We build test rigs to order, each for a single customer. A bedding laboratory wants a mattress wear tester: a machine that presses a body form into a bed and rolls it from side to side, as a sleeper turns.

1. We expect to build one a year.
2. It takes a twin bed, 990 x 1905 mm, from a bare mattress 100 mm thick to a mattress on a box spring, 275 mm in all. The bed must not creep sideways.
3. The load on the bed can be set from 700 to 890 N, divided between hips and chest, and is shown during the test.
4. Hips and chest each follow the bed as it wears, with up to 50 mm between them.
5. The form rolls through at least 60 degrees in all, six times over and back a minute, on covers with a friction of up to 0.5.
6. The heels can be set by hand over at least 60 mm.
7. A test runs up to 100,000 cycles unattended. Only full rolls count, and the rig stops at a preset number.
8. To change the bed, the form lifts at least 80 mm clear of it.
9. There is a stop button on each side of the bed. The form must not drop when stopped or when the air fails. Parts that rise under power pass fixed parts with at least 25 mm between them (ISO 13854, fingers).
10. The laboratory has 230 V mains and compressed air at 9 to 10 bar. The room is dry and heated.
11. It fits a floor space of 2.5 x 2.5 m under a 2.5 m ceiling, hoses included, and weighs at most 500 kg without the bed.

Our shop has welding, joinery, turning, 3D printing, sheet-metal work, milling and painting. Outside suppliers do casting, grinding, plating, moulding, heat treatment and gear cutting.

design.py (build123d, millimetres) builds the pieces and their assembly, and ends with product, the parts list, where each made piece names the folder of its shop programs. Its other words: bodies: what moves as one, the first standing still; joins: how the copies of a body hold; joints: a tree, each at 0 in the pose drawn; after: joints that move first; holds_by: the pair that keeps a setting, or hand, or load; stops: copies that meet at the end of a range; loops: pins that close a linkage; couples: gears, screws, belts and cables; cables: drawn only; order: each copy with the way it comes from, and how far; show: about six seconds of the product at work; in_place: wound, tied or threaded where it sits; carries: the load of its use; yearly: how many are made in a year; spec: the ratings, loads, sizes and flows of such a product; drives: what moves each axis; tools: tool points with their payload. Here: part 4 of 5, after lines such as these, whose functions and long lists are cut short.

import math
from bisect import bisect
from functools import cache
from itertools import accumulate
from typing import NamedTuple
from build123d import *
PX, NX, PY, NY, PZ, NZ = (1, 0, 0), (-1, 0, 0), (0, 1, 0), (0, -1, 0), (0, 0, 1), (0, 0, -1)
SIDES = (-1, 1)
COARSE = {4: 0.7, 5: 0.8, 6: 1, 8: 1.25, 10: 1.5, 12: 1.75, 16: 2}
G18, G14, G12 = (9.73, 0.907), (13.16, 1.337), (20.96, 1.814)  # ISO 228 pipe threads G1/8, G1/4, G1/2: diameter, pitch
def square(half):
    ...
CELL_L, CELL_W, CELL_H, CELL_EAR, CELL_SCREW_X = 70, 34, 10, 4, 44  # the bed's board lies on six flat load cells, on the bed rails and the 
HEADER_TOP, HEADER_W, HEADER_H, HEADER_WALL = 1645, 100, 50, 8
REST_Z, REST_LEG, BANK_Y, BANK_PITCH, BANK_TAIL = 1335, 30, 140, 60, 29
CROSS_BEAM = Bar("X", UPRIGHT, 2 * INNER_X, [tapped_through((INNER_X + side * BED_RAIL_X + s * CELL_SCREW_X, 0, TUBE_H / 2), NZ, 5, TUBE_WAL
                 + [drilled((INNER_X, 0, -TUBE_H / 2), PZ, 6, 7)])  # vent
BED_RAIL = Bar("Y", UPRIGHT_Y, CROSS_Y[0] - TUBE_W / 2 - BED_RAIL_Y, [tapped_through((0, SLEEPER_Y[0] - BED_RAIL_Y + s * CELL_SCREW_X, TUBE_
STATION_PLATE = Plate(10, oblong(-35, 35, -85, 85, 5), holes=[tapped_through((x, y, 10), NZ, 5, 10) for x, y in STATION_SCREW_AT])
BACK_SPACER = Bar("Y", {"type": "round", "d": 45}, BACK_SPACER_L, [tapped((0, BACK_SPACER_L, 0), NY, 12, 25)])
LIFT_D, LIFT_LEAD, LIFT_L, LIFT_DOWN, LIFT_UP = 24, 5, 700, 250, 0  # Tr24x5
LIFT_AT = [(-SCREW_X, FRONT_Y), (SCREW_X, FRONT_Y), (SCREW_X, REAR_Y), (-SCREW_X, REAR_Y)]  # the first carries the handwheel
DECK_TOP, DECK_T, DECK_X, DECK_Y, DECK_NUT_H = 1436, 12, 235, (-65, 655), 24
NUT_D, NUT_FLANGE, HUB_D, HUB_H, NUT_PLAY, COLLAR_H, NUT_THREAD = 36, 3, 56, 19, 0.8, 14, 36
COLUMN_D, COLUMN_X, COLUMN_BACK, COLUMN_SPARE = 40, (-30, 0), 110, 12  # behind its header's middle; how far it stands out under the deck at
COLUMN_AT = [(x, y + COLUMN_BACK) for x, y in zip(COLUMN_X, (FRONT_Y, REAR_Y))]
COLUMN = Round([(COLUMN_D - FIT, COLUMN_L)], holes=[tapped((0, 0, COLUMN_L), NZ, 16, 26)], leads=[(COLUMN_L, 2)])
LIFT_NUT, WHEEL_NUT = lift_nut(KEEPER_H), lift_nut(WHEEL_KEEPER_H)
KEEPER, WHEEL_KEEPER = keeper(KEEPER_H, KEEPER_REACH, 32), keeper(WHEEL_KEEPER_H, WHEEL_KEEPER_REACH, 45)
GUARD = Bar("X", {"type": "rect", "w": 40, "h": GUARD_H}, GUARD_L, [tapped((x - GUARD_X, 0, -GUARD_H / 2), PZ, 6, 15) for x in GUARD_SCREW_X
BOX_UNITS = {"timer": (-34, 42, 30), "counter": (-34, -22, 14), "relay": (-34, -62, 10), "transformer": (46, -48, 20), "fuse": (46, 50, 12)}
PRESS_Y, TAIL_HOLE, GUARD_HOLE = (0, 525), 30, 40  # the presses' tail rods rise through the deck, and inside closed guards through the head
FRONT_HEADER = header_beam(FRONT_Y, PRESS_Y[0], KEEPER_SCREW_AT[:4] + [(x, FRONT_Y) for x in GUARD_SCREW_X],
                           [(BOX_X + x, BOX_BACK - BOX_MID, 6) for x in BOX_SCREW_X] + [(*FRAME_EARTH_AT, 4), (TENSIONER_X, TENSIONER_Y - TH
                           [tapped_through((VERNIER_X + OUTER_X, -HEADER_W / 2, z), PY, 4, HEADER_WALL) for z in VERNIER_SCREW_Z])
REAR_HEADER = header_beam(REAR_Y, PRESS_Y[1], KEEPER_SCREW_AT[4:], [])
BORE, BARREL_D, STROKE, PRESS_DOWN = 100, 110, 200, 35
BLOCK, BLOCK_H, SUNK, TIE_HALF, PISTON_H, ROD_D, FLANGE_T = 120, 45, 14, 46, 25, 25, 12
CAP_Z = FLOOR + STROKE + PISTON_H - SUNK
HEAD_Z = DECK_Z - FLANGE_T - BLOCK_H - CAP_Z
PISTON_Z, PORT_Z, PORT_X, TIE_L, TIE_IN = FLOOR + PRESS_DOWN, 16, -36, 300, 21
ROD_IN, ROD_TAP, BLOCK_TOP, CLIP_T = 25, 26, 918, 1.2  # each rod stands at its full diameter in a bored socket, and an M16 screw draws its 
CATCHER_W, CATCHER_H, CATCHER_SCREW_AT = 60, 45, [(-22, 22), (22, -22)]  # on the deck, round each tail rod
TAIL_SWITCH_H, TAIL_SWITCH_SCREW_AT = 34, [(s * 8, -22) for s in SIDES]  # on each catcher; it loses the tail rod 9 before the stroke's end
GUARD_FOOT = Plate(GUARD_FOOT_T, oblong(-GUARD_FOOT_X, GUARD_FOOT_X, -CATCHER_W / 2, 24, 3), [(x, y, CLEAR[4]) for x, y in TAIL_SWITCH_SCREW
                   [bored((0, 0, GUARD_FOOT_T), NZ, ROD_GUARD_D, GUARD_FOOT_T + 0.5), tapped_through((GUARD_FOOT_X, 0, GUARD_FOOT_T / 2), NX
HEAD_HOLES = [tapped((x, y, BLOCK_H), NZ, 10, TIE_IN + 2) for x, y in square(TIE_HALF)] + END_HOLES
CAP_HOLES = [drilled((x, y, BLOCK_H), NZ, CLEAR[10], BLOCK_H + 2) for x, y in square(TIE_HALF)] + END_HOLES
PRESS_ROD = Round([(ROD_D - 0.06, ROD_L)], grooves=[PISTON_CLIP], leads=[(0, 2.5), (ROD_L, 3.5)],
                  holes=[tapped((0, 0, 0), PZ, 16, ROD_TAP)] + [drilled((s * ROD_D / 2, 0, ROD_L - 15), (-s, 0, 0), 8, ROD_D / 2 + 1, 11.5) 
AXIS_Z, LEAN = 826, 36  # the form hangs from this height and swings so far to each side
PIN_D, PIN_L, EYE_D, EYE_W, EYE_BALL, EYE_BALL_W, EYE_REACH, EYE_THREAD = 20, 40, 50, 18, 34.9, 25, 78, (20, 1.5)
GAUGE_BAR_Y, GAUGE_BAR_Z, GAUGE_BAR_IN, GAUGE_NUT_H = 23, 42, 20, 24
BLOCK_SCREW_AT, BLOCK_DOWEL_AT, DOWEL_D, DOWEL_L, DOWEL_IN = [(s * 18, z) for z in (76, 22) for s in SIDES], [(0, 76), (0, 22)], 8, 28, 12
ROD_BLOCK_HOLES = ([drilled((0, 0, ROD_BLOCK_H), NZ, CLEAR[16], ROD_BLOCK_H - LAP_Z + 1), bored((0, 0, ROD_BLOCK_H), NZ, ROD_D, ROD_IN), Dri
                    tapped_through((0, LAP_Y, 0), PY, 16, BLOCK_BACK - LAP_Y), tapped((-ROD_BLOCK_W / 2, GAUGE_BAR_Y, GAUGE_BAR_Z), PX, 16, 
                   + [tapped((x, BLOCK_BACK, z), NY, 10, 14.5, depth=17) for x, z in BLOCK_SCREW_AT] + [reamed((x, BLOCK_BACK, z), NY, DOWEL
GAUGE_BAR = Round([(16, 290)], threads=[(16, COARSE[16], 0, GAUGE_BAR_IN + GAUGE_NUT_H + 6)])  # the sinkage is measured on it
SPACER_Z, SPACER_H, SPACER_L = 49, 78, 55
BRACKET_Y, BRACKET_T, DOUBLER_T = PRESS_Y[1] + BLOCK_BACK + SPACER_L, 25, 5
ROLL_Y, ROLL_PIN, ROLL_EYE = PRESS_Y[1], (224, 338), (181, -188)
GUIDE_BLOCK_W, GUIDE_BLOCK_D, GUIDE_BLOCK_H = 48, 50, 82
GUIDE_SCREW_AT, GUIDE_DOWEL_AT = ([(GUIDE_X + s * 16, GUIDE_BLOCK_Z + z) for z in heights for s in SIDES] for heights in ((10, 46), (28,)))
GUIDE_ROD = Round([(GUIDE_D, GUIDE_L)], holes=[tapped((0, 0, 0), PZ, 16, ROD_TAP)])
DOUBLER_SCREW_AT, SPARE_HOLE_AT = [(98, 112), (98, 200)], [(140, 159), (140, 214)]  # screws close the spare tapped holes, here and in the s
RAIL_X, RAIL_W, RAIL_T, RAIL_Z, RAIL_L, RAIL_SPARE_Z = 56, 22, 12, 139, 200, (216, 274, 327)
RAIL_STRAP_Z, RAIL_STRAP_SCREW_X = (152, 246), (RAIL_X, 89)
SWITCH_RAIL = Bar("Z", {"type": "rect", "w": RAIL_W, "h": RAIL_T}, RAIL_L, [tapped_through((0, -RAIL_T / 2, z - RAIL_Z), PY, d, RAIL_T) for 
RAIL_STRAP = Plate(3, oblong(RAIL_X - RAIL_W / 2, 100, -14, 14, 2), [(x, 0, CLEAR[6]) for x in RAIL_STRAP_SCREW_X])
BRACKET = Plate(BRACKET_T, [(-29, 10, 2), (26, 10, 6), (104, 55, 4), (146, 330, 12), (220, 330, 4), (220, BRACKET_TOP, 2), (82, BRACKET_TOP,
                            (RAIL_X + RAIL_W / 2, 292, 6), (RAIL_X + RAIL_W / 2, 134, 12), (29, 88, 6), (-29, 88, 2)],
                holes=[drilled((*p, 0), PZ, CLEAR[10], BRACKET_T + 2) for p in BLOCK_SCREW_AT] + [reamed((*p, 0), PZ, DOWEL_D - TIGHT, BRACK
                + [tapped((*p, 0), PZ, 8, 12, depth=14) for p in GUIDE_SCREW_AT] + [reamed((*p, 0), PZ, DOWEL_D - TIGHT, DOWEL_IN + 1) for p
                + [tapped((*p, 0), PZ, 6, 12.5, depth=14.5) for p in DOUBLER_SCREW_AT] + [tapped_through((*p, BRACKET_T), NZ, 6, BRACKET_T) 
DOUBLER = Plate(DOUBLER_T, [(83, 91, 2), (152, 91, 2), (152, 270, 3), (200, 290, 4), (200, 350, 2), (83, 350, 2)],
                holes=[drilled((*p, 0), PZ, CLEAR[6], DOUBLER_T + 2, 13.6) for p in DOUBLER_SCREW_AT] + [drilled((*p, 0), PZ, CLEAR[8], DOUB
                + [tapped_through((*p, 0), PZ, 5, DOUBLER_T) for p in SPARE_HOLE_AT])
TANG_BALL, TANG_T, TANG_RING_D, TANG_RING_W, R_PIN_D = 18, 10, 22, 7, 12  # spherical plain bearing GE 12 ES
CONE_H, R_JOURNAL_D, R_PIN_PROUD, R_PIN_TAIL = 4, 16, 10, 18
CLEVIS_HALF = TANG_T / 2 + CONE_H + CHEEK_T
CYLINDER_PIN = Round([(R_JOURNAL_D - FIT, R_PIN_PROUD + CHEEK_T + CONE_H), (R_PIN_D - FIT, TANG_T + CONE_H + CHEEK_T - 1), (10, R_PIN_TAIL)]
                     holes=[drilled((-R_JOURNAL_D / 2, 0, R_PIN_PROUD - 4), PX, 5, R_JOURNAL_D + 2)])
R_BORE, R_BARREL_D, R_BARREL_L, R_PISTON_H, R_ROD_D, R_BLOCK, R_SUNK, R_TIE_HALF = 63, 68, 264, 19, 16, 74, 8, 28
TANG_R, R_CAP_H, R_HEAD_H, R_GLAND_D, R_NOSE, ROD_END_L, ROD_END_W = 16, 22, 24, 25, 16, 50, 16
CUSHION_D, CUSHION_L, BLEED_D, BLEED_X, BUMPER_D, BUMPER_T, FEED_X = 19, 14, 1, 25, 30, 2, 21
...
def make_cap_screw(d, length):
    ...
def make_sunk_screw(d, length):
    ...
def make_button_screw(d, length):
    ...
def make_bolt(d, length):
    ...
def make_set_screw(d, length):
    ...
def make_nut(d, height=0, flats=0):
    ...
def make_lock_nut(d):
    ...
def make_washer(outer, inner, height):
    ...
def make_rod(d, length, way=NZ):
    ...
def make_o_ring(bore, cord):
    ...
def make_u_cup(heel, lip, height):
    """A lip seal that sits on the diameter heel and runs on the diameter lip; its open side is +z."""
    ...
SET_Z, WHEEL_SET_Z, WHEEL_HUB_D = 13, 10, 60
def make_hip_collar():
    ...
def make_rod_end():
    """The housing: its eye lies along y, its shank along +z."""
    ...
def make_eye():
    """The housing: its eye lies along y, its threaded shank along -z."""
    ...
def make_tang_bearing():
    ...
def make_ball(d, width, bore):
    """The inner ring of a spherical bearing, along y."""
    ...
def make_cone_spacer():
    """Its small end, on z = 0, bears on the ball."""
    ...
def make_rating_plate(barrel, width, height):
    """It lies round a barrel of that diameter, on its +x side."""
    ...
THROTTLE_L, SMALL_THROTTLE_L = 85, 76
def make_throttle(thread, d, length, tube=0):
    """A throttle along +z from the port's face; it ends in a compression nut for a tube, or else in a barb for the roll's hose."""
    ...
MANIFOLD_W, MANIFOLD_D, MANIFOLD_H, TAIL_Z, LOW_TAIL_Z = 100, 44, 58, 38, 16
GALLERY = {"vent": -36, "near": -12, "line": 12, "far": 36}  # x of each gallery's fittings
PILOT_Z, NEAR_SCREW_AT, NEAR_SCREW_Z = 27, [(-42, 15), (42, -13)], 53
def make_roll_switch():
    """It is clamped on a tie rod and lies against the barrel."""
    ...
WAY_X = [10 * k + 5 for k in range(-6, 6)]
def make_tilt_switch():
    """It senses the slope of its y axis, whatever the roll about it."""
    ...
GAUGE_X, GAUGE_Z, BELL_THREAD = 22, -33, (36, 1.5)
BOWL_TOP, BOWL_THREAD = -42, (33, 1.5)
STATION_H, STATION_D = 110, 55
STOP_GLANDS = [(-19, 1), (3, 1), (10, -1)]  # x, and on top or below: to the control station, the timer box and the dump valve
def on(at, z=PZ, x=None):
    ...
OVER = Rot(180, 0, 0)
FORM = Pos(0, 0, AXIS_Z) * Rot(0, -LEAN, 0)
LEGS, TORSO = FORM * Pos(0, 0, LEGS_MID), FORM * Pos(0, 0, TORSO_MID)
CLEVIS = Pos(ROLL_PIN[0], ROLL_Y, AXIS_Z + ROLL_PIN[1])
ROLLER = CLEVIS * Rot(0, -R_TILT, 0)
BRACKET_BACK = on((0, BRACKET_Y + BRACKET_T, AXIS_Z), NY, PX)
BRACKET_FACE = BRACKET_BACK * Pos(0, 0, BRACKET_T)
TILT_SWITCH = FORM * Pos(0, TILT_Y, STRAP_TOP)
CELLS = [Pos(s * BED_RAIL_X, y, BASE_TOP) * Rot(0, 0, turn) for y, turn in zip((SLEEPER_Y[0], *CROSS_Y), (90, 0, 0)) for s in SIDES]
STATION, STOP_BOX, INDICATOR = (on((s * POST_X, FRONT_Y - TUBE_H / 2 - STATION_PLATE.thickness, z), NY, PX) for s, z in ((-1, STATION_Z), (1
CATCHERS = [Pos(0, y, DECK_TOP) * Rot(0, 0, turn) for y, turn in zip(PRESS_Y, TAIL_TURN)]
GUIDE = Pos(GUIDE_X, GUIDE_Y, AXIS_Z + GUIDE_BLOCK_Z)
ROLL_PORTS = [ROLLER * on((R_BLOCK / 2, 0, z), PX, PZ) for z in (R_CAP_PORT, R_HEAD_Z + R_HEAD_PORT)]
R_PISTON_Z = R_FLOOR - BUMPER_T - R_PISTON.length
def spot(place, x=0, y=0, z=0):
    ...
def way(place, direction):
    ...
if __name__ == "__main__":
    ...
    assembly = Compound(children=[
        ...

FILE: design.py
        *[BRACKET_BACK * on((x, z, 0), NZ) * make_cap_screw(10, 90) for x, z in BLOCK_SCREW_AT],  # Bracket screw
        *[BRACKET_FACE * on((*p, SPACER_L + DOWEL_IN), NZ) * make_rod(DOWEL_D, 90, PZ) for p in BLOCK_DOWEL_AT],  # Spacer dowel
        *[BRACKET_BACK * Pos(*p, DOWEL_IN - DOWEL_L) * make_rod(DOWEL_D, DOWEL_L, PZ) for p in GUIDE_DOWEL_AT],  # Bracket dowel
        BRACKET_BACK * Pos(0, 0, -DOUBLER_T) * make_doubler(),  # Doubler-1
        *[BRACKET_BACK * on((x, z, -DOUBLER_T), NZ) * make_sunk_screw(6, 16) for x, z in DOUBLER_SCREW_AT],  # Doubler screw
        Pos(RAIL_X, BRACKET_Y + RAIL_T / 2, AXIS_Z + RAIL_Z) * make_switch_rail(),  # Switch rail-1
        *[BRACKET_FACE * Pos(0, z) * make_rail_strap() for z in RAIL_STRAP_Z],  # Rail strap
        *[BRACKET_FACE * Pos(x, z, RAIL_STRAP.thickness) * make_button_screw(6, 12) for z in RAIL_STRAP_Z for x in RAIL_STRAP_SCREW_X],  # Rail screw
        *[place * make_button_screw(5, 6) for place in [BRACKET_BACK * Pos(x, z) for x, z in SPARE_HOLE_AT] + [BRACKET_FACE * Pos(RAIL_X, z) for z in RAIL_SPARE_Z]],  # Blanking screw
        GUIDE * make_guide_block(),  # Guide block-1
        *[BRACKET_BACK * on((x, z, -DOUBLER_T - GUIDE_BLOCK_D), NZ) * make_cap_screw(8, 65) for x, z in GUIDE_SCREW_AT],  # Guide block screw
        GUIDE * Pos(0, 0, GUIDE_BLOCK_H - ROD_IN) * make_guide_rod(),  # Guide rod-1
        GUIDE * OVER * make_cap_screw(16, 80),  # Guide screw-1
        CLEVIS * on((0, -CLEVIS_HALF - R_PIN_PROUD, 0), PY, PX) * make_cylinder_pin(),  # Cylinder pin-1
        ROLLER * make_ball(TANG_BALL, TANG_T, R_PIN_D),  # Tang ball-1
        CLEVIS * on((0, TANG_T / 2, 0), PY) * make_cone_spacer(),  # Tang spacer-1
        CLEVIS * on((0, CLEVIS_HALF, 0), PY) * make_washer(20, 10.5, 2),  # Cylinder pin washer-1
        CLEVIS * on((0, CLEVIS_HALF + 2, 0), PY, PX) * make_lock_nut(10),  # Cylinder pin nut-1

        ROLLER * make_roll_cap(),  # Roll cap-1
        ROLLER * make_tang_bearing(),  # Tang bearing-1
        ROLLER * Pos(0, 0, R_FLOOR - BUMPER_T) * make_washer(BUMPER_D, 6, BUMPER_T),  # Roll bumper-1
        ROLLER * Pos(0, 0, R_HEAD_FLOOR) * make_roll_barrel(),  # Roll barrel-1
        ROLLER * Pos(0, 0, R_FLOOR - R_BARREL_L / 2) * Rot(0, 0, -15) * make_rating_plate(R_BARREL_D, 18, 50),  # Roll rating plate-1
        *[ROLLER * Pos(0, 0, R_HEAD_FLOOR + z) * make_o_ring(R_BARREL_D - 2, 1.5) for z in R_BARREL_SEAL_Z],  # Roll barrel O-ring
        ROLLER * Pos(0, 0, R_HEAD_Z) * make_roll_head(),  # Roll head-1
        ROLLER * Pos(0, 0, R_HEAD_Z - R_NOSE) * make_roll_gland(),  # Roll gland-1
        ROLLER * Pos(0, 0, R_HEAD_Z - R_NOSE + R_ROD_SEAL_Z) * make_o_ring(R_ROD_D - 1, 2.5),  # Roll rod seal-1
        ROLLER * Pos(0, 0, R_HEAD_Z - R_NOSE + R_GLAND_SEAL_Z) * make_o_ring(R_GLAND_D - 3, 1.5),  # Roll gland O-ring-1
        ROLLER * Pos(0, 0, R_HEAD_Z - R_NOSE + CUSHION_SEAL_Z) * make_u_cup(CUSHION_D + 5, CUSHION_D, 2.8),  # Cushion seal-1
        *[ROLLER * Pos(x, y, R_FLOOR - R_SUNK + R_TIE_IN) * make_rod(6, R_TIE_L) for x, y in square(R_TIE_HALF)],  # Roll tie rod
        *[ROLLER * on((x, y, R_HEAD_Z), NZ) * make_lock_nut(6) for x, y in square(R_TIE_HALF)],  # Roll tie nut
        *[ROLLER * Pos(0, 0, z) * make_roll_switch() for z in R_SWITCH_Z],  # Roll switch
        *[place * make_throttle(G18, 14, SMALL_THROTTLE_L) for place in ROLL_PORTS],  # Roll throttle
        ROLLER * Pos(0, 0, R_PISTON_Z) * make_roll_piston(),  # Roll piston-1
        *[ROLLER * Pos(0, 0, R_PISTON_Z + z) * Rot(turn, 0, 0) * make_u_cup(R_BORE - 8, R_BORE, 3.6) for z, turn in zip(R_PISTON_SEAL_Z, (180, 0))],  # Roll piston seal
        ROLLER * Pos(0, 0, R_PISTON_Z + BAND_Z - BAND_W / 2 + 0.1) * make_washer(R_BORE - 2 * BAND_T - 0.1, BAND_ROOT, BAND_W - 0.2),  # Piston magnet-1
        ROLLER * Pos(0, 0, R_PISTON_Z + BAND_Z - BAND_W / 2 + 0.1) * make_washer(R_BORE - 0.1, R_BORE - 2 * BAND_T - 0.1, BAND_W - 0.2),  # Wear band-1
        ROLLER * Pos(0, 0, R_PISTON_Z - R_ROD_BODY - R_ROD_END) * make_roll_rod(),  # Roll rod-1
        ROLLER * Pos(0, 0, ROD_END_L - R_SHUT) * make_nut(12, 6),  # Rod end nut-1
        ROLLER * Pos(0, 0, -R_SHUT) * make_rod_end(),  # Rod end-1
        ROLLER * Pos(0, 0, -R_SHUT) * make_ball(22, ROD_END_W, 12.02),  # Rod end ball-1
        *[ROLLER * on((0, s * ROD_END_W / 2, -R_SHUT), (0, s, 0)) * make_cone_spacer() for s in SIDES],  # Rod end spacer
        ROLLER * on((0, -ROD_END_W / 2 - CONE_H, -R_SHUT), NY) * make_cap_screw(12, 45),  # Rod end screw-1

        *[FORM * Pos(0, y, 0) * make_eye() for y in LINK_Y],  # Eye
        *[FORM * Pos(0, y, 0) * make_ball(EYE_BALL, EYE_BALL_W, PIN_D) for y in LINK_Y],  # Eye ball
        *[FORM * Pos(0, y, LINK_TOP) * make_nut(EYE_THREAD[0], EYE_NUT_H, 30) for y in LINK_Y],  # Eye nut
        *[FORM * Pos(0, y, BEAM_TOP - LINK_IN) * make_link() for y in LINK_Y],  # Link
        FORM * Pos(0, 0, BEAM_TOP) * make_strap(),  # Strap-1
        TILT_SWITCH * make_tilt_switch(),  # Tilt switch-1
        *[TILT_SWITCH * Pos(s * TILT_SCREW_X, 0, TILT_H) * make_cap_screw(4, 20) for s in SIDES],  # Tilt switch screw
        FORM * Pos(0, ARM_Y, BEAM_TOP - BEAM_H / 2) * make_beam(),  # Beam-1
        *[FORM * Pos(0, y, STRAP_TOP) * make_bolt(8, 30) for y in STRAP_SCREW_Y],  # Strap bolt
        FORM * Pos(0, LINK_Y[0], BEAM_Z) * make_saddle(),  # Saddle-1
        FORM * Pos(0, LINK_Y[0], BEAM_Z) * on(SADDLE_HOLES[0].at, NZ) * make_cap_screw(6, 20),  # Saddle screw-1
        FORM * Pos(0, LINK_Y[1], BEAM_TOP - LINK_BLOCK.length) * make_link_block(),  # Link block-1
        FORM * Pos(0, ARM_Y - ARM_D / 2, BEAM_Z) * make_foot_arm(),  # Foot arm-1
        *[FORM * on((0, ARM_Y - ARM_D, z), NY) * make_sunk_screw(8, 55) for z in ARM_SCREW_Z],  # Arm screw
        FORM * Pos(0, ARM_Y + ARM_CLEAT_T / 2, STRAP_TOP) * make_arm_cleat(),  # Arm cleat-1
        *[FORM * on((0, ARM_Y + ARM_CLEAT_T, STRAP_TOP + z), PY) * make_sunk_screw(5, 20) for z in ARM_CLEAT_SCREW_Z],  # Arm cleat screw
        FORM * Pos(0, ARM_PLATE_Y, ARM_TOP + ARM_PLATE_T / 2) * make_arm_plate(),  # Arm plate-1
        FORM * Pos(0, CORBEL_SCREW_Y, ARM_TOP - CORBEL_H) * make_corbel(),  # Corbel-1
        FORM * Pos(0, CORBEL_SCREW_Y, ARM_TOP - CORBEL_H) * on(CORBEL.holes[1].at, PX) * make_button_screw(5, 6),  # Corbel screw-1
        *[FORM * Pos(0, y, ARM_TOP + ARM_PLATE_T) * make_sunk_screw(8, 30) for y in (*ARM_PLATE_SCREW_Y, CORBEL_SCREW_Y)],  # Arm plate screw
        FORM * Pos(0, FOOT_Y, KNOB_Z) * make_knob(),  # Knob-1
        FORM * Pos(0, FOOT_Y, KNOB_Z + KNOB.grooves[0][1] + 0.05) * make_washer(31, KNOB.grooves[0][0], CLIP_T),  # Knob circlip-1
        FORM * on((-KNOB_JOURNAL / 2 - 9.95, FOOT_Y, ARM_TOP + ARM_PLATE_T / 2), NX) * make_set_screw(6, 10),  # Knob brake-1
        FORM * Pos(0, FOOT_Y, SPINDLE_Z) * make_spindle(),  # Spindle-1
        FORM * Pos(0, FOOT_Y, SPINDLE_TOP - TAIL_IN + TAIL_L) * make_rod(8, TAIL_L),  # Spindle tail-1
        FORM * Pos(0, FOOT_Y, SPINDLE_TOP) * make_washer(20, 8.4, 2),  # Stop washer-1
        FORM * Pos(0, FOOT_Y, SPINDLE_TOP + 2) * make_lock_nut(8),  # Stop nut-1
        FORM * Pos(0, FOOT_Y, COUPLING_TOP - COUPLING_L) * make_coupling(),  # Coupling-1
        FORM * on((-COUPLING_W / 2, FOOT_Y, COUPLING_PIN), PX) * make_rod(8, COUPLING_W, PZ),  # Coupling pin-1
        FORM * Pos(0, FOOT_Y, COUPLING_TOP - COUPLING_L) * on(COUPLING.holes[-1].at, NY) * make_set_screw(6, 8),  # Coupling screw-1
        LEGS * Pos(0, FOOT_Y, -STUD_TOE) * make_foot_stud(),  # Foot stud-1
        LEGS * Pos(0, HIP_Y, -STUD_TOE) * make_hip_stud(),  # Hip stud-1
        LEGS * Pos(0, HIP_Y, HIP_COLLAR_Z) * make_hip_collar(),  # Hip collar-1
        LEGS * on((-STUD_D / 2 - 5.98, HIP_Y, HIP_COLLAR_Z + HIP_COLLAR_H / 2), NX) * make_set_screw(6, 6),  # Hip collar screw-1
        FORM * Pos(0, HIP_Y, STRAP_TOP) * make_cap_nut(),  # Cap nut-1
        *[LEGS * on((-SPINE_W / 2, y, 0), PX) * make_rod(10, SPINE_W, PZ) for y in (FOOT_Y, HIP_Y)],  # Spine pin
        LEGS * Pos(0, SPINE_Y[0], 0) * make_leg_spine(),  # Leg spine-1
        LEGS * make_legs_front(),  # Legs front-1
        LEGS * make_legs_back(),  # Legs back-1
        LEGS * make_feet(),  # Feet-1
        LEGS * Pos(*THIGH_LUG_AT) * Rot(0, 0, THIGH_LUG_TURN) * make_thigh_lug(),  # Thigh lug-1
        TORSO * Pos(0, 0, -SPINE_T / 2) * make_torso_spine(),  # Torso spine-1
        TORSO * make_torso_front(),  # Torso front-1
        TORSO * make_torso_back(),  # Torso back-1
        FORM * Pos(0, CHEST_Y, SPINE_TOP) * make_chest_stud(),  # Chest stud-1
        FORM * Pos(0, CHEST_Y, BEAM_TOP - SLEEVE_L) * make_chest_sleeve(),  # Chest sleeve-1
        FORM * Pos(0, CHEST_Y, STRAP_TOP) * make_bolt(16, 240),  # Chest bolt-1
        *[FORM * Pos(0, CHEST_Y + y, BEAM_TOP - SLEEVE_L - 8) * make_rod(KEY_D, 50, PZ) for y in CHEST_KEY_Y],  # Long key pin
        *[FORM * Pos(x, y, z - 10) * make_rod(KEY_D, 20, PZ) for x, y, z in (*((0, CHEST_Y + y, SPINE_TOP) for y in FOOT_KEY_Y), (ROLL_EYE[0], LUG_Y + LUG_PIN_Y, SHOULDER_BAR_TOP))],  # Key pin
        *[FORM * Pos(SHOULDER_X, y, SPINE_TOP) * make_shoulder_stud() for y in SHOULDER_Y],  # Shoulder stud
        FORM * Pos(0, 0, SHOULDER_BAR_TOP - SHOULDER_BAR_T) * make_shoulder_bar(),  # Shoulder bar-1
        FORM * Pos(ROLL_EYE[0], LUG_Y + LUG_L / 2, SHOULDER_BAR_TOP) * make_roll_lug(),  # Roll lug-1
        *[FORM * on((ROLL_EYE[0], LUG_Y + y, SHOULDER_BAR_TOP - SHOULDER_BAR_T), NZ) * make_bolt(10, 35) for y in LUG_BOLT_Y],  # Roll lug bolt
        *[FORM * Pos(SHOULDER_X, y, SHOULDER_BAR_TOP) * make_cap_screw(16, 120) for y in SHOULDER_Y],  # Shoulder screw
    ])


# ================================================================ product
WHITE, ORANGE, BLUE, BLACK = "#f0ecd8 paint", "#f79c1c paint", "#4a9fc8 paint", "#24211e paint"
S235, S355, CRMO, FREE, ALU, BRONZE, WOOD = "mild steel S235", "structural steel S355", "alloy steel 42CrMo4", "free-cutting steel 11SMnPb30", "aluminium 6061-T6", "phosphor bronze", "pine"


def thread(male, d, pitch, at, along, length):
    return {"male": male, "d": d, "pitch": pitch, "from": list(at), "to": list(Vector(at) + Vector(along) * length)}


def made(name, material, finish, shape=()):
    """A made piece; its threads are those of its sizes, or of a list of holes."""
    threads = [thread(False, h.d, h.pitch, h.at, h.along, h.thread) for h in getattr(shape, "holes", shape) if h.thread]
    threads += [thread(True, d, pitch, (0, 0, tip), PZ, root - tip) for d, pitch, tip, root in getattr(shape, "threads", ())]
    if getattr(shape, "trapezoid", ()):
        threads.append(thread(False, *shape.trapezoid, (0, 0, 0), PZ, shape.bore_length))
    return {name: {"folder": name.lower().replace(" ", "_"), "material": material, "finish": finish, **({"threads": threads} if threads else {})}}


def unit(name, finish, grams, *threads, material="steel", **more):
    return {"bought": name, "finish": finish, "material": material, "grams": grams, **({"threads": list(threads)} if threads else {}), **more}


def standard(name, finish="zinc steel"):
    return {"bought": name, "finish": finish}


def feet(half, x=0, d=5):
    return [thread(False, d, COARSE[d], (x + s * half, 0, 0), PZ, 10) for s in SIDES]


def socket(reach, along):
    return thread(False, *G12, Vector(along) * reach, -Vector(along), PIPE_IN + 1)


def nipple(length):
    return unit(f"pipe nipple G1/2 x {length}", WHITE, round(1.3 * length), thread(True, *G12, (0, 0, 0), PZ, PIPE_IN + 2), thread(True, *G12, (0, 0, length), NZ, PIPE_IN + 2))


def lift_thread(male, length):
    return thread(male, LIFT_D, LIFT_LEAD, (0, 0, 0), PZ, length)


def seal(name, grams):
    return unit(name, "black rubber", grams, material="rubber NBR")


def copies(name, first, last=0):
    """Name-1 to Name-first, or Name-first to Name-last."""
    return [f"{name}-{k}" for k in (range(first, last + 1) if last else range(1, first + 1))]


def one(*names):
    return [f"{name}-1" for name in names]


def put(names, way=PZ, travel=60):
    return {"put": [names] if isinstance(names, str) else names, "from": list(way), "travel": travel}


def each(names, way=PZ, travel=60):
    return [put(name, way, travel) for name in names]


def stretched(*names):
    return {"put": list(names), "in_place": "opened"}


def line(d, finish, *stops):
    """A hose or wire through (body, point) or (body, point, direction)."""
    points = [Vector(s[1]) for s in stops]
    ways = [Vector(s[2]) if len(s) > 2 else (points[min(k + 1, len(stops) - 1)] - p).normalized() + (p - points[max(k - 1, 0)]).normalized() if 0 < k < len(stops) - 1
            else points[1] - p if k == 0 else p - points[-2] for k, (s, p) in enumerate(zip(stops, points))]
    return {"d": d, "finish": finish, "through": [[s[0], list(p), list(w.normalized())] for s, p, w in zip(stops, points, ways)]}


def cell_lead(k, end, side, out=1):
    """Where a cable leaves (or enters) one end of a load cell, beside the screw."""
    return "frame", spot(CELLS[k], end * CELL_L / 2, side * 11, CELL_H - 3), way(CELLS[k], (out * end, 0, 0))


def fence_steps(k, s):
    four = lambda name: copies(name, 4 * k + 1, 4 * k + 4)
    return [{"group": f"fence {k}", "steps": [put(copies("Picket", 3 * k + 1, 3 * k + 3) + copies("Bolted picket", 2 * k + 1, 2 * k + 2)), put([f"Short slat-{k + 1}", *copies("Slat", 2 * k + 1, 2 * k + 2)], (-s, 0, 0)),
                                              put(copies("Slat screw", 12 * k + 1, 12 * k + 12), (-s, 0, 0))]},
            put(f"@fence {k}", PZ, 400), put(four("Fence bolt"), (s, 0, 0)), put(four("Fence washer"), (-s, 0, 0)), put(four("Fence nut"), (-s, 0, 0))]


def press_steps(k):
    four, two = (lambda name, n=k: copies(name, 4 * n - 3, 4 * n)), (lambda name: copies(name, 2 * k - 1, 2 * k))
    low, high = 2 * k - 1, 2 * k
    return [*({"group": f"gland {n}", "steps": [put(f"Press gland-{n}"), put(f"Rod bush-{n}", inner), stretched(f"Gland O-ring-{n}", f"Rod seal-{n}", f"Rod wiper-{n}")]} for n, inner in ((low, PZ), (high, NZ))),
            {"group": f"piston {k}", "steps": [put(f"Press rod-{k}"), stretched(f"Piston circlip-{k}"), put(f"Press piston-{k}", NZ, 340), stretched(*two("Piston seal"))]},
            {"group": f"barrel {k}", "steps": [put(f"Press barrel-{k}"), stretched(*two("Barrel O-ring"))]},
            {"group": f"press {k}", "steps": [put(f"Press head-{k}"), put(f"@gland {low}", NZ), put(four("Gland screw", low), NZ), put(f"@piston {k}", PZ, 320), put(f"@barrel {k}", PZ, 380), put(four("Tie rod"), PZ, 250),
                                              put(f"Press cap-{k}", PZ, 170), put(four("Tie nut")), put(f"@gland {high}", PZ, 150), put(four("Gland screw", high)), put(two("Press throttle"), NX),
                                              put(f"Press flange-{k}", PZ, 120)]}]


UP, DOWN, ACROSS = (way(FORM, d) for d in (PZ, NZ, PX))
ROLL_UP, ROLL_DOWN, ROLL_OUT = (way(ROLLER, d) for d in (PZ, NZ, PX))
RAISED, ROLL_TRAVEL, ROLL_LEVEL = STROKE - PRESS_DOWN, round(R_OPEN - R_SHUT, 2), round(R_LEVEL - R_SHUT)
RED, HOSE = "#9a4a28 rubber", "black rubber"
FRONT_TAIL_Y, REAR_TAIL_Y = (MANIFOLD_AT[1] + s * (MANIFOLD_D / 2 + FITTING_L) for s in SIDES)
VENT_X, NEAR_X, LINE_X, FAR_X = (MANIFOLD_AT[0] + x for x in GALLERY.values())
FAR_TAIL_Y, TRAVEL_TAIL_Y = ([y + s * (half + FITTING_L) for s in SIDES] for y, half in ((FAR_VALVE_AT[1], 30), (TRAVEL_VALVE_AT[1], 25)))
TAIL_H, LOW_TAIL_H = DECK_TOP + TAIL_Z, DECK_TOP + LOW_TAIL_Z
CATCHER_PORTS = [(spot(place, 0, CATCHER_W / 2 + FITTING_L, PILOT_Z), way(place, NY)) for place in CATCHERS]
PILOT_Y = COLUMN_AT[0][1] + COLUMN_D / 2 + 7  # the near catcher's tube passes between the front column and the far valve
THROTTLE_X, LOW_PORT, HIGH_PORT = -BLOCK / 2 - THROTTLE_L, HEAD_Z + PORT_Z, HEAD_Z + CAP_Z + BLOCK_H - PORT_Z
STOP_BOX_ENDS = [spot(STOP_BOX, x, side * (STATION_H / 2 + 22), 30) for x, side in STOP_GLANDS]
TERMINAL = [(STRIP_AT[0] + x, STRIP_AT[1], DECK_TOP + 20) for x in WAY_X]
NEAR_UNIT, REGULATOR_UNIT, OILER_UNIT = "3/2 solenoid valve G1/4 24 V 8 W on its manifold, direct-acting from 0 bar, with a one-way throttle for each way", "pressure regulator G1/2 0 to 10 bar", "oil mist lubricator G1/2, 10 bar"
SERVICE_UNIT = "air service unit G1/2: 5 micron filter with water trap, and soft-start 3/2 solenoid dump valve 24 V 10 W"
TIMER_UNIT = "motor-driven timer with two cams and a 10 s start delay, 24 V 3 W, 6 cycles a minute"
STATION_UNIT, STOP_UNIT = "control station with mushroom stop button and start, run and raise buttons, 24 V 6 A", "box with mushroom stop button and terminals, 24 V 6 A"
ROD_END_UNIT, EYE_UNIT, TANG_UNIT = "rod end SI12 with spherical plain bearing", "rod end SAKB20 with spherical plain bearing", "spherical plain bearing GE 12 ES"
ON_PRESS_ROD = ("Press rod", "Press piston", "Piston circlip", "Rod block", "Rod screw", "Pivot pin", "Pivot washer")

product = {
    "name": "Mattress wear tester",
    "yearly": 1,
    "pieces": {
        **made("Sleeper", "pine", "pine"), **made("Cross beam", S235, WHITE, CROSS_BEAM), **made("Base rail", S235, WHITE), **made("Bed rail", S235, WHITE, BED_RAIL), **made("Post", S235, WHITE),
        **made("Front header", S235, WHITE, FRONT_HEADER), **made("Rear header", S235, WHITE, REAR_HEADER), **made("Header tie", S235, WHITE), **made("Gusset", S235, WHITE), **made("Cleat", S235, WHITE),
        **made("Post lug", S235, WHITE), **made("Hose rest", S235, WHITE), **made("Station plate", S235, WHITE, STATION_PLATE), **made("Back spacer", S235, WHITE, BACK_SPACER), **made("Back beam", S235, "#7d9aa0 paint"),
        **made("Slat", "pine", WHITE), **made("Short slat", "pine", WHITE), **made("Picket", "pine", WHITE), **made("Bolted picket", "pine", WHITE), **made("Screw lug", S235, WHITE),
        **made("Wheel nut", BRONZE, "bronze", WHEEL_NUT), **made("Lift nut", BRONZE, "bronze", LIFT_NUT), **made("Wheel keeper", S235, WHITE, WHEEL_KEEPER), **made("Keeper", S235, WHITE, KEEPER),
        **made("Chain guard", ALU, WHITE, GUARD), **made("Chain slipper", "acetal (POM)", "black plastic"), **made("Chain tensioner", "acetal (POM)", "black plastic"), **made("Name plate", "aluminium 5052-H32", BLACK),
        **made("Column lug", S355, WHITE), **made("Guide column", S355, "blackened steel", COLUMN),
        **made("Box stand", ALU, WHITE), **made("Timer box", "steel DC01", "#55564a paint"), **made("Chassis", "steel DC01", "zinc steel"),
        **made("Deck", ALU, "aluminium", DECK), **made("Height scale", "aluminium 5052-H32", "aluminium"), **made("Vernier", "aluminium 5052-H32", "aluminium"), **made("Riser", CRMO, "zinc steel", RISER), **made("Hose mast", FREE, BLUE, MAST),

        **made("Press head", ALU, BLACK, HEAD_HOLES), **made("Press cap", ALU, BLACK, CAP_HOLES), **made("Press barrel", ALU, BLUE),
        **made("Press gland", ALU, "aluminium"), **made("Press piston", ALU, "aluminium"), **made("Press rod", CRMO, "chrome", PRESS_ROD), **made("Press flange", S235, "blackened steel"),
        **made("Rod guard", "acetal (POM)", "black plastic"), **made("Guard foot", ALU, "aluminium", GUARD_FOOT),
        **made("Switch rail", S235, "blackened steel", SWITCH_RAIL), **made("Rod block", S355, WHITE, ROD_BLOCK_HOLES), **made("Back plate", S235, WHITE),
        **made("Gauge bar", CRMO, "blackened steel", GAUGE_BAR), **made("Pivot spacer", FREE, "blackened steel"), **made("Guide block", S355, WHITE), **made("Roll bracket", S355, WHITE, BRACKET), **made("Doubler", S235, "blackened steel", DOUBLER),
        **made("Bracket spacer", S355, WHITE), **made("Bracket top", S355, WHITE), **made("Front cheek", S355, WHITE), **made("Rear cheek", S355, WHITE), **made("Rail strap", S235, "blackened steel"),
        **made("Guide rod", "hardened shaft steel", "steel", GUIDE_ROD), **made("Roll cap", ALU, BLUE, R_CAP_HOLES), **made("Cylinder pin", CRMO, "zinc steel", CYLINDER_PIN), **made("Roll barrel", ALU, BLUE),
        **made("Roll head", ALU, BLUE, R_HEAD_HOLES), **made("Roll gland", BRONZE, BLUE), **made("Roll piston", ALU, "aluminium", R_PISTON), **made("Roll rod", CRMO, "chrome", R_ROD),
        **made("Link", CRMO, WHITE, LINK_ROD), **made("Strap", CRMO, WHITE), **made("Beam", S355, WHITE, BEAM),
        **made("Saddle", ALU, WHITE), **made("Link block", ALU, WHITE, LINK_BLOCK), **made("Foot arm", ALU, WHITE, FOOT_ARM), **made("Arm cleat", ALU, WHITE), **made("Arm plate", S235, WHITE, ARM_PLATE), **made("Corbel", ALU, WHITE, CORBEL),
        **made("Knob", "brass C360", "nickel", KNOB), **made("Spindle", CRMO, "zinc steel", SPINDLE), **made("Coupling", ALU, WHITE, COUPLING),
        **made("Foot stud", CRMO, WHITE, FOOT_STUD), **made("Hip stud", CRMO, WHITE, HIP_STUD), **made("Cap nut", FREE, WHITE, CAP_NUT), **made("Leg spine", S235, "zinc steel"),
        **made("Legs front", WOOD, ORANGE), **made("Legs back", WOOD, ORANGE), **made("Feet", WOOD, ORANGE), **made("Thigh lug", ALU, ORANGE),
        **made("Torso spine", S355, "zinc steel", TORSO_SPINE), **made("Torso front", WOOD, ORANGE), **made("Torso back", WOOD, ORANGE), **made("Chest stud", CRMO, ORANGE, CHEST_STUD),
        **made("Chest sleeve", CRMO, WHITE), **made("Shoulder stud", CRMO, ORANGE, SHOULDER_STUD), **made("Shoulder bar", CRMO, "blackened steel"), **made("Roll lug", S355, WHITE, ROLL_LUG),

        "Bed board": unit("birch plywood board 990 x 1905 x 18", "pine", 23000, material=WOOD),
        "Box spring": unit("twin box spring 990 x 1905", "#d9d4ae fabric", 15000, material="foam", prop=True),
        "Foot mattress": unit("foam mattress section 990 x 765 in a pale cover", "#dfe9df fabric", 6000, material="foam", prop=True),
        "Trunk mattress": unit("foam mattress section 990 x 1140 in a dark wear cover", "#3a3626 fabric", 9000, material="foam", prop=True),
        "Regulator bank": unit("block of two relieving precision regulators G1/4 0 to 400 mbar with capsule gauges 63, class 1.6, and a 10 bar pre-regulator", "grey paint", 1800,
                               *(thread(False, 6, 1, (0, s * BANK_PITCH, 0), NX, 14) for s in SIDES), material="zinc"),
        "Thrust bearing": unit("needle thrust bearing AXK 3552 with two AS washers", "steel", 35),
        "Sprocket": unit("sprocket 08B-1 26 teeth with hub, bored 36", "blackened steel", 570, thread(False, 6, 1, (HUB_D / 2, 0, SET_Z), NX, (HUB_D - NUT_D) / 2)),
        "Handwheel": unit("three-spoke handwheel 210, bored 36", "#6d6f66 paint", 3200, thread(False, 6, 1, (WHEEL_HUB_D / 2, 0, WHEEL_SET_Z), NX, (WHEEL_HUB_D - NUT_D) / 2), material="cast iron"),
        "Chain": unit("roller chain 08B-1, 180 links", "blackened steel", 1600),
        "Lift screw": unit("rolled trapezoidal screw Tr24x5 x 700", "blackened steel", 2000, lift_thread(True, LIFT_L)),
        "Upper deck nut": unit("hexagon nut Tr24x5", "zinc steel", 130, lift_thread(False, DECK_NUT_H)), "Lower deck nut": unit("hexagon nut Tr24x5", "zinc steel", 130, lift_thread(False, DECK_NUT_H)),
        "Stop collar": unit("threaded clamping collar Tr24x5", "blackened steel", 115, lift_thread(False, COLLAR_H)),
        "Guide bushing": unit("self-aligning linear ball bushing 30 in a square-flanged housing", "steel", 560),
        "Column bush": unit("PTFE-lined wrapped flanged bush ISO 3547 40 x 44 x 16", "bronze", 42),
        "Timer": unit(TIMER_UNIT, "#b9b08a paint", 700, *feet(BOX_UNITS["timer"][2], d=4), material="zinc"), "Timer dial": unit(TIMER_UNIT, "#45463a plastic", 30, material="bakelite"),
        "Cycle counter": unit("preset cycle counter 24 V 3 W", "#c9c9b4 plastic", 150, *feet(BOX_UNITS["counter"][2], d=4), material="bakelite"),
        "Stop relay": unit("latching stop relay 24 V 10 A on its socket", "black plastic", 120, *feet(BOX_UNITS["relay"][2], d=4), material="bakelite"),
        "Transformer": unit("enclosed safety transformer 230 V to 24 V 60 VA with thermal cut-out and secondary fuse T 2.5 A", "grey paint", 1100, *feet(BOX_UNITS["transformer"][2], d=4)),
        "Fuse block": unit("enclosed mains connection unit with cord clamp, two-pole switch and fuse 250 V T 0.5 A", "black plastic", 50, *feet(BOX_UNITS["fuse"][2], d=4), material="bakelite"),
        "Control station": unit(STATION_UNIT, "yellow plastic", 280, material="PC"), "Stop button": unit(STATION_UNIT, "red plastic", 20, material="PA6"),
        "Stop box": unit(STOP_UNIT, "yellow plastic", 250, material="PC"), "Second stop button": unit(STOP_UNIT, "red plastic", 20, material="PA6"),
        "Load cell": unit("flat load cell 1 kN with a rubber-faced pad, 2 mV/V, 0.1%, matched for wiring in parallel", "steel", 170),
        "Load indicator": unit("load cell indicator 24 V 3 W in a wall case, with tare, mean, least and peak readings", "grey plastic", 300, material="PC"),
        "Cord gland": standard("GLAND M16", "black plastic"), "Gland nut": unit("gland lock nut M16x1.5", "black plastic", 2, thread(False, 16, 1.5, (0, 0, 0), PZ, 5), material="PA6"),
        "Earth lock washer": unit("toothed lock washer DIN 6798 A 4.3", "zinc steel", 0.2), "Grommet": seal("push-in grommet 12 for a 20 hole in 12 plate", 4),
        "Cable clip": unit("P-clip for 7 cable", "black plastic", 1, material="PA6"), "Fence washer": unit("large washer ISO 7093 6.4 x 18 x 1.6", "zinc steel", 3),
        "Manifold": unit(NEAR_UNIT, WHITE, 600, *feet(25, -10), *(thread(False, 4, COARSE[4], (x, y, MANIFOLD_H), NZ, 10) for x, y in NEAR_SCREW_AT), material="aluminium"),
        "Near valve": unit(NEAR_UNIT, BLACK, 700, material="aluminium"),
        "Far valve": unit("3/2 solenoid valve G1/4 24 V 8 W on its sub-base, direct-acting from 0 bar, with a one-way throttle for each way", BLACK, 1500, *feet(40), material="aluminium"),
        "Travel valve": unit("5/3 exhaust-centre double solenoid valve G1/4 24 V 3 W on its sub-base, with a 0 to 2 bar regulator in one outlet", BLACK, 900, *feet(30), material="aluminium"),
        "Roll valve": unit("5/3 closed-centre double solenoid valve G1/4 24 V 8 W", BLACK, 1100, *feet(30), material="aluminium"),
        "Terminal strip": unit("terminal strip, 12 ways, 10 A", "black plastic", 100, *feet(45), material="bakelite"),
        "Valve relay": unit("time relay 24 V 10 A on its socket, with one instant and two on-delay changeover contacts, 0 to 10 s", "#5a4226 plastic", 300, *feet(15), material="bakelite"),
        "Tilt switch": unit("damped tilt switch 24 V 1 A, opens at 7 degrees either way", "black plastic", 30, material="PA6"),
        "Tail switch": unit("two-wire inductive proximity switch 24 V 0.3 A", "black plastic", 35, material="PA6"), "Roll switch": unit("reed cylinder switch with tie rod clamp 24 V 0.5 A", "black plastic", 15, material="PA6"),
        "Rod catcher": unit("spring-set one-way rod catcher for a 25 rod, 5 kN, released by 4 bar", "blackened steel", 950, *(thread(False, 4, COARSE[4], (x, y, CATCHER_H), NZ, 8) for x, y in TAIL_SWITCH_SCREW_AT)),
        "Regulator body": unit(REGULATOR_UNIT, WHITE, 450, socket(REGULATOR_L, PX), socket(REGULATOR_L, NX), thread(False, 10, 1.5, (0, 0, -REGULATOR_FOOT), PZ, 14),
                               thread(False, *G18, (-GAUGE_X, 0, GAUGE_Z), PX, 9), thread(False, *BELL_THREAD, (0, 0, 20), NZ, 7), material="zinc"),
        "Regulator bell": unit(REGULATOR_UNIT, "brass", 300, thread(True, *BELL_THREAD, (0, 0, 20), NZ, 6), material="brass"), "Regulator gauge": unit("pressure gauge 44, 0 to 10 bar, G1/8", BLACK, 80, thread(True, *G18, (0, 0, 0), PX, 8)),
        "Dump valve": unit(SERVICE_UNIT, "aluminium", 550, material="aluminium"), "Dump valve coil": unit(SERVICE_UNIT, "black plastic", 120, material="PA6"), "Air filter": unit(SERVICE_UNIT, "aluminium", 450, material="aluminium"),
        "Lubricator": unit(OILER_UNIT, "aluminium", 280, socket(OILER_L, PX), thread(False, *BOWL_THREAD, (0, 0, BOWL_TOP), PZ, 9), material="aluminium"),
        "Lubricator bowl": unit(OILER_UNIT, "#b9772a plastic", 60, thread(True, *BOWL_THREAD, (0, 0, BOWL_TOP), PZ, 8), material="PC"),
        "Upper pipe": nipple(UPPER_PIPE), "Lower pipe": nipple(LOWER_PIPE), "Long nipple": nipple(LONG_NIPPLE), "Short nipple": nipple(SHORT_NIPPLE), "Close nipple": nipple(CLOSE_NIPPLE),
        "Tee": unit("malleable iron tee G1/2", WHITE, 150, *(socket(ELBOW_L, mouth) for mouth in (PX, NX, NZ))), "Pipe plug": unit("pipe plug G1/2", WHITE, 55, thread(True, *G12, (0, 0, 0), NZ, PIPE_IN)),
        "Branch fitting": unit("compression fitting G1/2 for 10 tube", "brass", 70, thread(True, *G12, (0, 0, 0), NZ, PIPE_IN), material="brass"),
        "Supply hose end": seal("nitrile air hose 10 x 16, 20 bar", 3), "Roll hose end": seal("nitrile air hose 6 x 12, 20 bar", 2),  # what lies over a barb; the rest is among the cables
        "Supply hose clip": unit("worm drive hose clip 12 to 20", "zinc steel", 10), "Roll hose clip": unit("worm drive hose clip 8 to 12", "zinc steel", 8),
        "Elbow": unit("malleable iron elbow G1/2", WHITE, 110, socket(ELBOW_L, PX), socket(ELBOW_L, PZ)), "Union": unit("pipe union G1/2", WHITE, 200, socket(UNION_L, PX), socket(UNION_L, NX)),
        "Air inlet": unit("hose tail G1/2 x 10", "brass", 50, thread(True, *G12, (0, 0, 0), NZ, PIPE_IN), material="brass"),
        "Press throttle": unit("one-way throttle G1/4 with compression fitting for 10 tube", BLACK, 110, thread(True, *G14, (0, 0, 0), NZ, 8), material="aluminium"),
        "Roll throttle": unit("two-way needle throttle G1/8 with tail for 6 hose", "brass", 55, thread(True, *G18, (0, 0, 0), NZ, 8), material="brass"),
        "Barrel O-ring": standard("ORING 106x2.5", "black rubber"), "Gland O-ring": standard("ORING 36x2.5", "black rubber"),
        "Roll barrel O-ring": standard("ORING 66x1.5", "black rubber"), "Roll rod seal": standard("ORING 15x2.5", "black rubber"), "Roll gland O-ring": standard("ORING 22x1.5", "black rubber"),
        "Rod bush": unit("PTFE-lined wrapped bush ISO 3547 25 x 28 x 20", "bronze", 18), "Piston circlip": unit("circlip DIN 471 25 x 1.2", "blackened steel", 2, material="spring steel", flexible=True),
        "Piston seal": seal("nitrile U-cup piston seal 100 x 90 x 5.5", 7), "Rod seal": seal("nitrile U-cup rod seal 25 x 31 x 4.5", 1), "Rod wiper": seal("nitrile rod wiper 25 x 31 x 2.8", 1),
        "Roll piston seal": seal("nitrile U-cup piston seal 63 x 55 x 3.6", 3), "Cushion seal": seal("nitrile cushion seal 19 x 24 x 2.8", 1), "Roll bumper": seal("nitrile bumper washer 6 x 30 x 2", 2),
        "Wear band": unit("PTFE guide tape 4.8 x 1.5, cut for a 63 bore", "brown plastic", 4, material="PTFE", flexible=True), "Piston magnet": seal("rubber magnet strip 4.8 x 2.5, cut for a 63 piston", 8),
        "Pivot pin": unit("hardened shoulder screw ISO 7379 20 x 40, M16", "blackened steel", 200, thread(True, 16, COARSE[16], (0, 0, 0), NZ, 22)),
        "Pivot washer": unit("hardened support washer DIN 988 20 x 28 x 2", "steel", 5), "Eye nut": standard("ISO4035 M20x1.5", WHITE),
        "Hip collar": unit("set collar DIN 705 20 x 32 x 14", WHITE, 50, thread(False, 6, 1, (-HIP_COLLAR_D / 2, 0, HIP_COLLAR_H / 2), PX, (HIP_COLLAR_D - STUD_D) / 2)),
        "Chest bolt": unit("hexagon bolt ISO 4014 M16 x 240, 10.9", WHITE, 410, thread(True, 16, COARSE[16], (0, 0, 57 - 240), NZ, 57)),
        "Long key pin": unit("spring pin ISO 8752 6 x 50", "blackened steel", 7, material="spring steel"), "Key pin": unit("spring pin ISO 8752 6 x 20", "blackened steel", 3, material="spring steel"),
        "Eye": unit(EYE_UNIT, "blackened steel", 270, thread(True, *EYE_THREAD, (0, 0, -EYE_REACH), PZ, EYE_REACH + LINK_TOP + EYE_NUT_H + 2)), "Eye ball": unit(EYE_UNIT, "steel", 90),
        "Tang bearing": unit(TANG_UNIT, "blackened steel", 9), "Tang ball": unit(TANG_UNIT, "steel", 8),
        **{name: unit("hardened cone spacer for rod ends 12 x 20 x 4", "zinc steel", 4) for name in ("Tang spacer", "Rod end spacer")}, "Back plate sleeve": unit("spacer sleeve 10.5 x 20 x 50", "zinc steel", 89),
        **{f"{name} rating plate": unit(f"blank self-adhesive rating plate {size} x 0.5", "aluminium", grams, material="aluminium") for name, size, grams in (("Press", "60 x 24", 2), ("Roll", "50 x 18", 1.2))},
        "Gauge bar nut": unit("long nut DIN 6330 M16", WHITE, 60, thread(False, 16, COARSE[16], (0, 0, 0), PZ, GAUGE_NUT_H)),
        "Knob brake": unit("nylon-tipped set screw M6 x 10", "blackened steel", 1.3, thread(True, 6, 1, (0, 0, 0), NZ, 9)),
        "Rod end": unit(ROD_END_UNIT, "zinc steel", 100, thread(False, 12, COARSE[12], (0, 0, ROD_END_L), NZ, 23)), "Rod end ball": unit(ROD_END_UNIT, "steel", 25),
        "Knob circlip": unit("circlip DIN 471 24 x 1.2", "blackened steel", 2, material="spring steel", flexible=True), "Stop washer": unit("washer 8.4 x 20 x 2", "zinc steel", 4),
        "Tie rod": standard("ROD M10x300", "blackened steel"), "Roll tie rod": standard("ROD M6x295", BLUE), "Spindle tail": standard("ROD M8x80"),
        **{name: standard(size) for size, names in {
            "ISO4017 M8x30": ["Tensioner bolt", "Strap bolt"], "ISO4017 M10x70": ["Back plate bolt"], "ISO4017 M12x30": ["Back bolt"], "ISO4017 M10x35": ["Roll lug bolt"], "WOOD 4x35": ["Slat screw"], "WOOD 5x40": ["Sleeper screw"],
            "ISO7380 M5x6": ["Blanking screw", "Header screw", "Corbel screw"], "ISO7380 M6x12": ["Rail screw"], "ISO4762 M4x8": ["Frame earth screw"], "ISO4762 M4x10": ["Vernier screw"], "ISO4762 M4x12": ["Chassis screw", "Earth screw", "Scale screw", "Clip screw"],
            "ISO4762 M4x20": ["Tilt switch screw"], "ISO4762 M4x50": ["Tail switch screw"], "ISO4762 M4x60": ["Near valve screw"], "ISO4762 M5x12": ["Station screw", "Load cell screw"], "ISO4762 M5x20": ["Unit screw"], "ISO4762 M6x16": ["Bank screw"],
            "ISO4762 M6x20": ["Keeper screw", "Bushing screw", "Saddle screw"], "ISO4762 M6x40": ["Box screw"], "ISO4762 M6x55": ["Catcher screw"], "ISO4762 M8x25": ["Flange screw"], "ISO4762 M8x65": ["Guide block screw"],
            "ISO4762 M10x90": ["Bracket screw"], "ISO4762 M12x45": ["Rod end screw"], "ISO4762 M16x40": ["Rod screw"], "ISO4762 M16x55": ["Column screw"], "ISO4762 M16x80": ["Guide screw"], "ISO4762 M16x120": ["Shoulder screw"],
            "ISO10642 M5x20": ["Gland screw", "Arm cleat screw"], "ISO10642 M5x35": ["Slipper screw"], "ISO10642 M6x16": ["Doubler screw"], "ISO10642 M6x40": ["Fence bolt"], "ISO10642 M8x30": ["Arm plate screw"],
            "ISO10642 M8x55": ["Arm screw"], "ISO4026 M6x6": ["Hip collar screw"], "ISO4026 M6x8": ["Coupling screw"], "ISO4026 M6x10": ["Hub screw", "Guard screw"], "ISO4026 M6x16": ["Play screw"],
            "ISO4032 M4": ["Earth nut"], "ISO4032 M10": ["Tie nut"], "ISO4032 M16": ["Riser nut"], "ISO4035 M12": ["Rod end nut"], "ISO7089 M8": ["Tensioner washer", "Flange washer"], "ISO7089 M10": ["Cylinder pin washer"],
            "ISO7040 M6": ["Roll tie nut", "Fence nut"], "ISO7040 M8": ["Stop nut"], "ISO7040 M10": ["Mounting nut", "Cylinder pin nut"], "ISO7040 M16": ["Mast nut"],
            "ISO2338 8x28": ["Bracket dowel"], "ISO2338 8x32": ["Coupling pin"], "ISO2338 8x90": ["Spacer dowel"], "ISO2338 10x40": ["Spine pin"],
        }.items() for name in names},
    },
    "bodies": {
        "frame": one("Cross beam"),
        "wheel nut": one("Wheel nut", "Sprocket", "Handwheel", "Hub screw") + ["Hub screw-5"],
        **{f"lift nut {k}": [f"Lift nut-{k}", f"Sprocket-{k + 1}", f"Hub screw-{k + 1}"] for k in (1, 2, 3)},
        "deck": one("Deck", "Guide bushing", "Height scale", "Manifold", "Near valve", "Far valve", "Travel valve", "Roll valve", "Terminal strip", "Riser", "Hose mast", "Regulator body", "Regulator bell", "Regulator gauge",
                    "Upper pipe", "Lower pipe", "Union", "Pipe plug", "Branch fitting", "Lubricator", "Lubricator bowl", "Air inlet", "Press rating plate", "Cable clip", "Clip screw", "Riser nut")
        + ["Supply hose end-2", "Supply hose clip-2"] + [copy for count, names in {
            2: ["Stop collar", "Scale screw", "Valve relay", "Long nipple", "Short nipple", "Close nipple", "Tee", "Press head", "Press cap", "Press barrel", "Press flange", "Rod catcher", "Tail switch", "Guard foot", "Rod guard", "Guard screw",
                "Roll hose end", "Roll hose clip", "Near valve screw", "Mast nut", "Column bush"], 3: ["Grommet"],
            4: ["Lift screw", "Upper deck nut", "Lower deck nut", "Bushing screw", "Elbow", "Barrel O-ring", "Press gland", "Rod bush", "Gland O-ring", "Rod seal", "Rod wiper", "Catcher screw", "Tail switch screw", "Press throttle"],
            8: ["Tie rod", "Tie nut", "Mounting nut", "Flange washer", "Flange screw"], 14: ["Unit screw"], 16: ["Gland screw"]}.items() for name in names for copy in copies(name, count)],
        "near rod": one(*ON_PRESS_ROD, "Pivot spacer", "Back plate") + copies("Piston seal", 2) + copies("Back plate sleeve", 2) + copies("Back plate bolt", 2),
        "far rod": [f"{name}-2" for name in ON_PRESS_ROD] + copies("Piston seal", 3, 4) + [copy for name in ("Bracket screw", "Guide block screw", "Rail screw") for copy in copies(name, 4)] + copies("Blanking screw", 5)
        + [copy for name in ("Doubler screw", "Bracket dowel", "Spacer dowel", "Rail strap") for copy in copies(name, 2)]
        + one("Gauge bar", "Gauge bar nut", "Bracket spacer", "Roll bracket", "Bracket top", "Front cheek", "Rear cheek", "Doubler", "Switch rail", "Guide block", "Guide rod", "Guide screw",
              "Cylinder pin", "Tang ball", "Tang spacer", "Cylinder pin washer", "Cylinder pin nut"),
        "roll cylinder": one("Roll cap", "Roll bumper", "Roll barrel", "Roll rating plate", "Roll head", "Roll gland", "Roll gland O-ring", "Roll rod seal", "Cushion seal", "Tang bearing") + copies("Roll barrel O-ring", 2) + copies("Roll throttle", 2)
        + copies("Roll switch", 2) + copies("Roll hose end", 3, 4) + copies("Roll hose clip", 3, 4) + copies("Roll tie rod", 4) + copies("Roll tie nut", 4),
        "roll rod": one("Roll piston", "Piston magnet", "Wear band", "Roll rod", "Rod end nut", "Rod end") + copies("Roll piston seal", 2),
        "carrier": one("Strap", "Beam", "Saddle", "Saddle screw", "Link block", "Foot arm", "Arm cleat", "Arm plate", "Corbel", "Corbel screw", "Hip stud", "Hip collar", "Hip collar screw", "Cap nut", "Torso spine", "Torso front", "Torso back", "Chest stud",
                       "Chest sleeve", "Chest bolt", "Shoulder bar", "Roll lug", "Knob brake", "Rod end ball", "Rod end screw", "Tilt switch")
        + [copy for name in ("Eye", "Eye ball", "Eye nut", "Link", "Strap bolt", "Arm screw", "Arm cleat screw", "Long key pin", "Shoulder stud", "Shoulder screw", "Roll lug bolt", "Rod end spacer", "Tilt switch screw")
           for copy in copies(name, 2)]
        + copies("Arm plate screw", 3) + copies("Key pin", 3),
        "knob": one("Knob", "Knob circlip"),
        "spindle": one("Spindle", "Spindle tail", "Stop washer", "Stop nut"),
        "foot link": one("Coupling", "Coupling pin", "Coupling screw", "Foot stud"),
        "legs": one("Leg spine", "Legs front", "Legs back", "Feet", "Thigh lug") + copies("Spine pin", 2) + ["Name plate-2"],
    },
    # The frame and the bracket's head are MIG welded; the headers and back spacers are drilled afterwards, and the cheeks reamed in line.
    # The pistons are locked and sealed on their rods for good with anaerobic compound.
    "joins": [
        *[[f"Cross beam-{a}", f"Base rail-{b}", "weld"] for a in (1, 2) for b in (1, 2)], *[[f"Bed rail-{k}", "Cross beam-1", "weld"] for k in (1, 2)],
        *[[f"Post-{k + 1}", other, "weld"] for k in range(4) for other in (f"Base rail-{k // 2 + 1}", ("Front header-1", "Rear header-1")[k % 2], f"Gusset-{k + 1}", f"Cleat-{k + 1}")],
        *[[f"Gusset-{k + 1}", ("Front header-1", "Rear header-1")[k % 2], "weld"] for k in range(4)], *[[f"Cleat-{k + 1}", f"Base rail-{k // 2 + 1}", "weld"] for k in range(4)],
        *[[f"Header tie-{k}", header, "weld"] for k in (1, 2) for header in one("Front header", "Rear header")],
        *[[f"Column lug-{k}", header, "weld"] for k, header in enumerate(one("Front header", "Rear header"), 1)], *[[bush, "Deck-1", "press"] for bush in copies("Column bush", 2)],
        *[[f"{name}-{k}", f"Post-{2 * k}", "weld"] for name in ("Post lug", "Back spacer") for k in (1, 2)], *[["Hose rest-1", f"Post-{k}", "weld"] for k in (1, 2)],
        *[[f"Station plate-{k}", f"Post-{post}", "weld"] for k, post in enumerate((1, 3, 4, 1), 1)], *[["Bracket top-1", other, "weld"] for other in one("Roll bracket", "Front cheek", "Rear cheek")],
        *[[f"Screw lug-{k + 1}", f"Cross beam-{k % 2 + 1}", "weld"] for k in range(4)], *[[f"Screw lug-{k + 4}", f"Bed rail-{k}", "weld"] for k in (1, 2)],
        ["Cross beam-1", "Sleeper-2", "rests"], ["Cross beam-2", "Sleeper-3", "rests"],
        *[["Bed board-1", under, "rests"] for under in copies("Load cell", 6)], ["Box spring-1", "Bed board-1", "rests"], *[[section, "Box spring-1", "rests"] for section in one("Foot mattress", "Trunk mattress")],
        ["Name plate-1", "Front header-1", "glue"], ["Name plate-2", "Feet-1", "glue"], *[[f"{name} rating plate-1", f"{name} barrel-1", "glue"] for name in ("Press", "Roll")],
        *[[f"Press piston-{k}", f"Press rod-{k}", "glue"] for k in (1, 2)], ["Roll piston-1", "Roll rod-1", "glue"], ["Tang bearing-1", "Roll cap-1", "press"], ["Roll gland-1", "Roll head-1", "glue"],
        ["Roll bumper-1", "Roll cap-1", "glue"], *[[f"Rod bush-{k}", f"Press gland-{k}", "press"] for k in (1, 2, 3, 4)], *[[dowel, "Roll bracket-1", "press"] for dowel in copies("Bracket dowel", 2) + copies("Spacer dowel", 2)],
        *[[pin, "Chest sleeve-1", "press"] for pin in copies("Long key pin", 2)], *[[pin, seat, "press"] for pin, seat in zip(copies("Key pin", 3), one("Torso spine", "Torso spine", "Shoulder bar"))],
        *[[switch, "Roll tie rod-1", "clamp"] for switch in copies("Roll switch", 2)],
        *[join for hose, tails in (("Supply hose", one("Dump valve", "Air inlet")), ("Roll hose", 2 * one("Roll valve") + copies("Roll throttle", 2))) for k, tail in enumerate(tails, 1)
          for join in ([f"{hose} end-{k}", tail, "press"], [f"{hose} clip-{k}", f"{hose} end-{k}", "clamp"])],
        ["Coupling pin-1", "Coupling-1", "press"], *[[f"Spine pin-{k}", "Leg spine-1", "press"] for k in (1, 2)],
        *[[a, b, "glue"] for a, b in (one("Legs front", "Legs back"), one("Leg spine", "Legs back"), one("Leg spine", "Legs front"), one("Feet", "Leg spine"), one("Feet", "Legs front"), one("Feet", "Legs back"),
                                      one("Thigh lug", "Legs back"), one("Torso front", "Torso back"), one("Torso spine", "Torso back"), one("Torso spine", "Torso front"))],
    ],

    "joints": [
        {"name": "handwheel", "type": "hinge", "on": "frame", "moves": "wheel nut", "at": [*LIFT_AT[0], HEADER_TOP], "axis": PZ, "range": [-360 * LIFT_UP / LIFT_LEAD, 360 * LIFT_DOWN / LIFT_LEAD],
         "after": {"near press": RAISED, "far press": RAISED}},
        *[{"name": f"lift nut {k}", "type": "hinge", "on": "frame", "moves": f"lift nut {k}", "at": [*LIFT_AT[k], HEADER_TOP], "axis": PZ} for k in (1, 2, 3)],
        {"name": "deck height", "type": "slide", "on": "frame", "moves": "deck", "at": [*LIFT_AT[0], HEADER_TOP], "axis": PZ, "range": [-LIFT_DOWN, LIFT_UP], "after": {"near press": RAISED, "far press": RAISED}},
        *[{"name": f"{end} press", "type": "slide", "on": "deck", "moves": f"{end} rod", "at": [0, y, HEAD_Z], "axis": PZ, "range": [-PRESS_DOWN, RAISED]} for end, y in zip(("near", "far"), PRESS_Y)],
        {"name": "roll", "type": "hinge", "on": "far rod", "moves": "carrier", "at": [0, LINK_Y[1], AXIS_Z], "axis": PY, "range": [0, 2 * LEAN]},
        {"name": "cylinder swing", "type": "hinge", "on": "far rod", "moves": "roll cylinder", "at": spot(ROLLER), "axis": PY},
        {"name": "roll stroke", "type": "slide", "on": "roll cylinder", "moves": "roll rod", "at": spot(ROLLER, 0, 0, R_HEAD_Z), "axis": ROLL_DOWN, "range": [0, ROLL_TRAVEL]},
        {"name": "foot knob", "type": "hinge", "on": "carrier", "moves": "knob", "at": spot(FORM, 0, FOOT_Y, ARM_TOP), "axis": UP, "range": [-360 * FOOT_UP / COARSE[16], 360 * FOOT_DOWN / COARSE[16]],
         "holds_by": one("Knob brake", "Knob")},
        {"name": "foot adjuster", "type": "slide", "on": "carrier", "moves": "spindle", "at": spot(FORM, 0, FOOT_Y, ARM_TOP), "axis": UP, "range": [-FOOT_DOWN, FOOT_UP]},
        {"name": "foot link", "type": "hinge", "on": "spindle", "moves": "foot link", "at": spot(FORM, 0, FOOT_Y, COUPLING_PIN), "axis": ACROSS},
        {"name": "hip", "type": "hinge", "on": "carrier", "moves": "legs", "at": spot(LEGS, 0, HIP_Y), "axis": ACROSS},
    ],
    "loops": [
        {"between": ["carrier", "near rod"], "at": [0, LINK_Y[0], AXIS_Z], "axis": PY},
        {"between": ["roll rod", "carrier"], "at": spot(ROLLER, 0, 0, -R_SHUT), "axis": PY},
        {"between": ["foot link", "legs"], "at": spot(LEGS, 0, FOOT_Y), "axis": ACROSS},
    ],
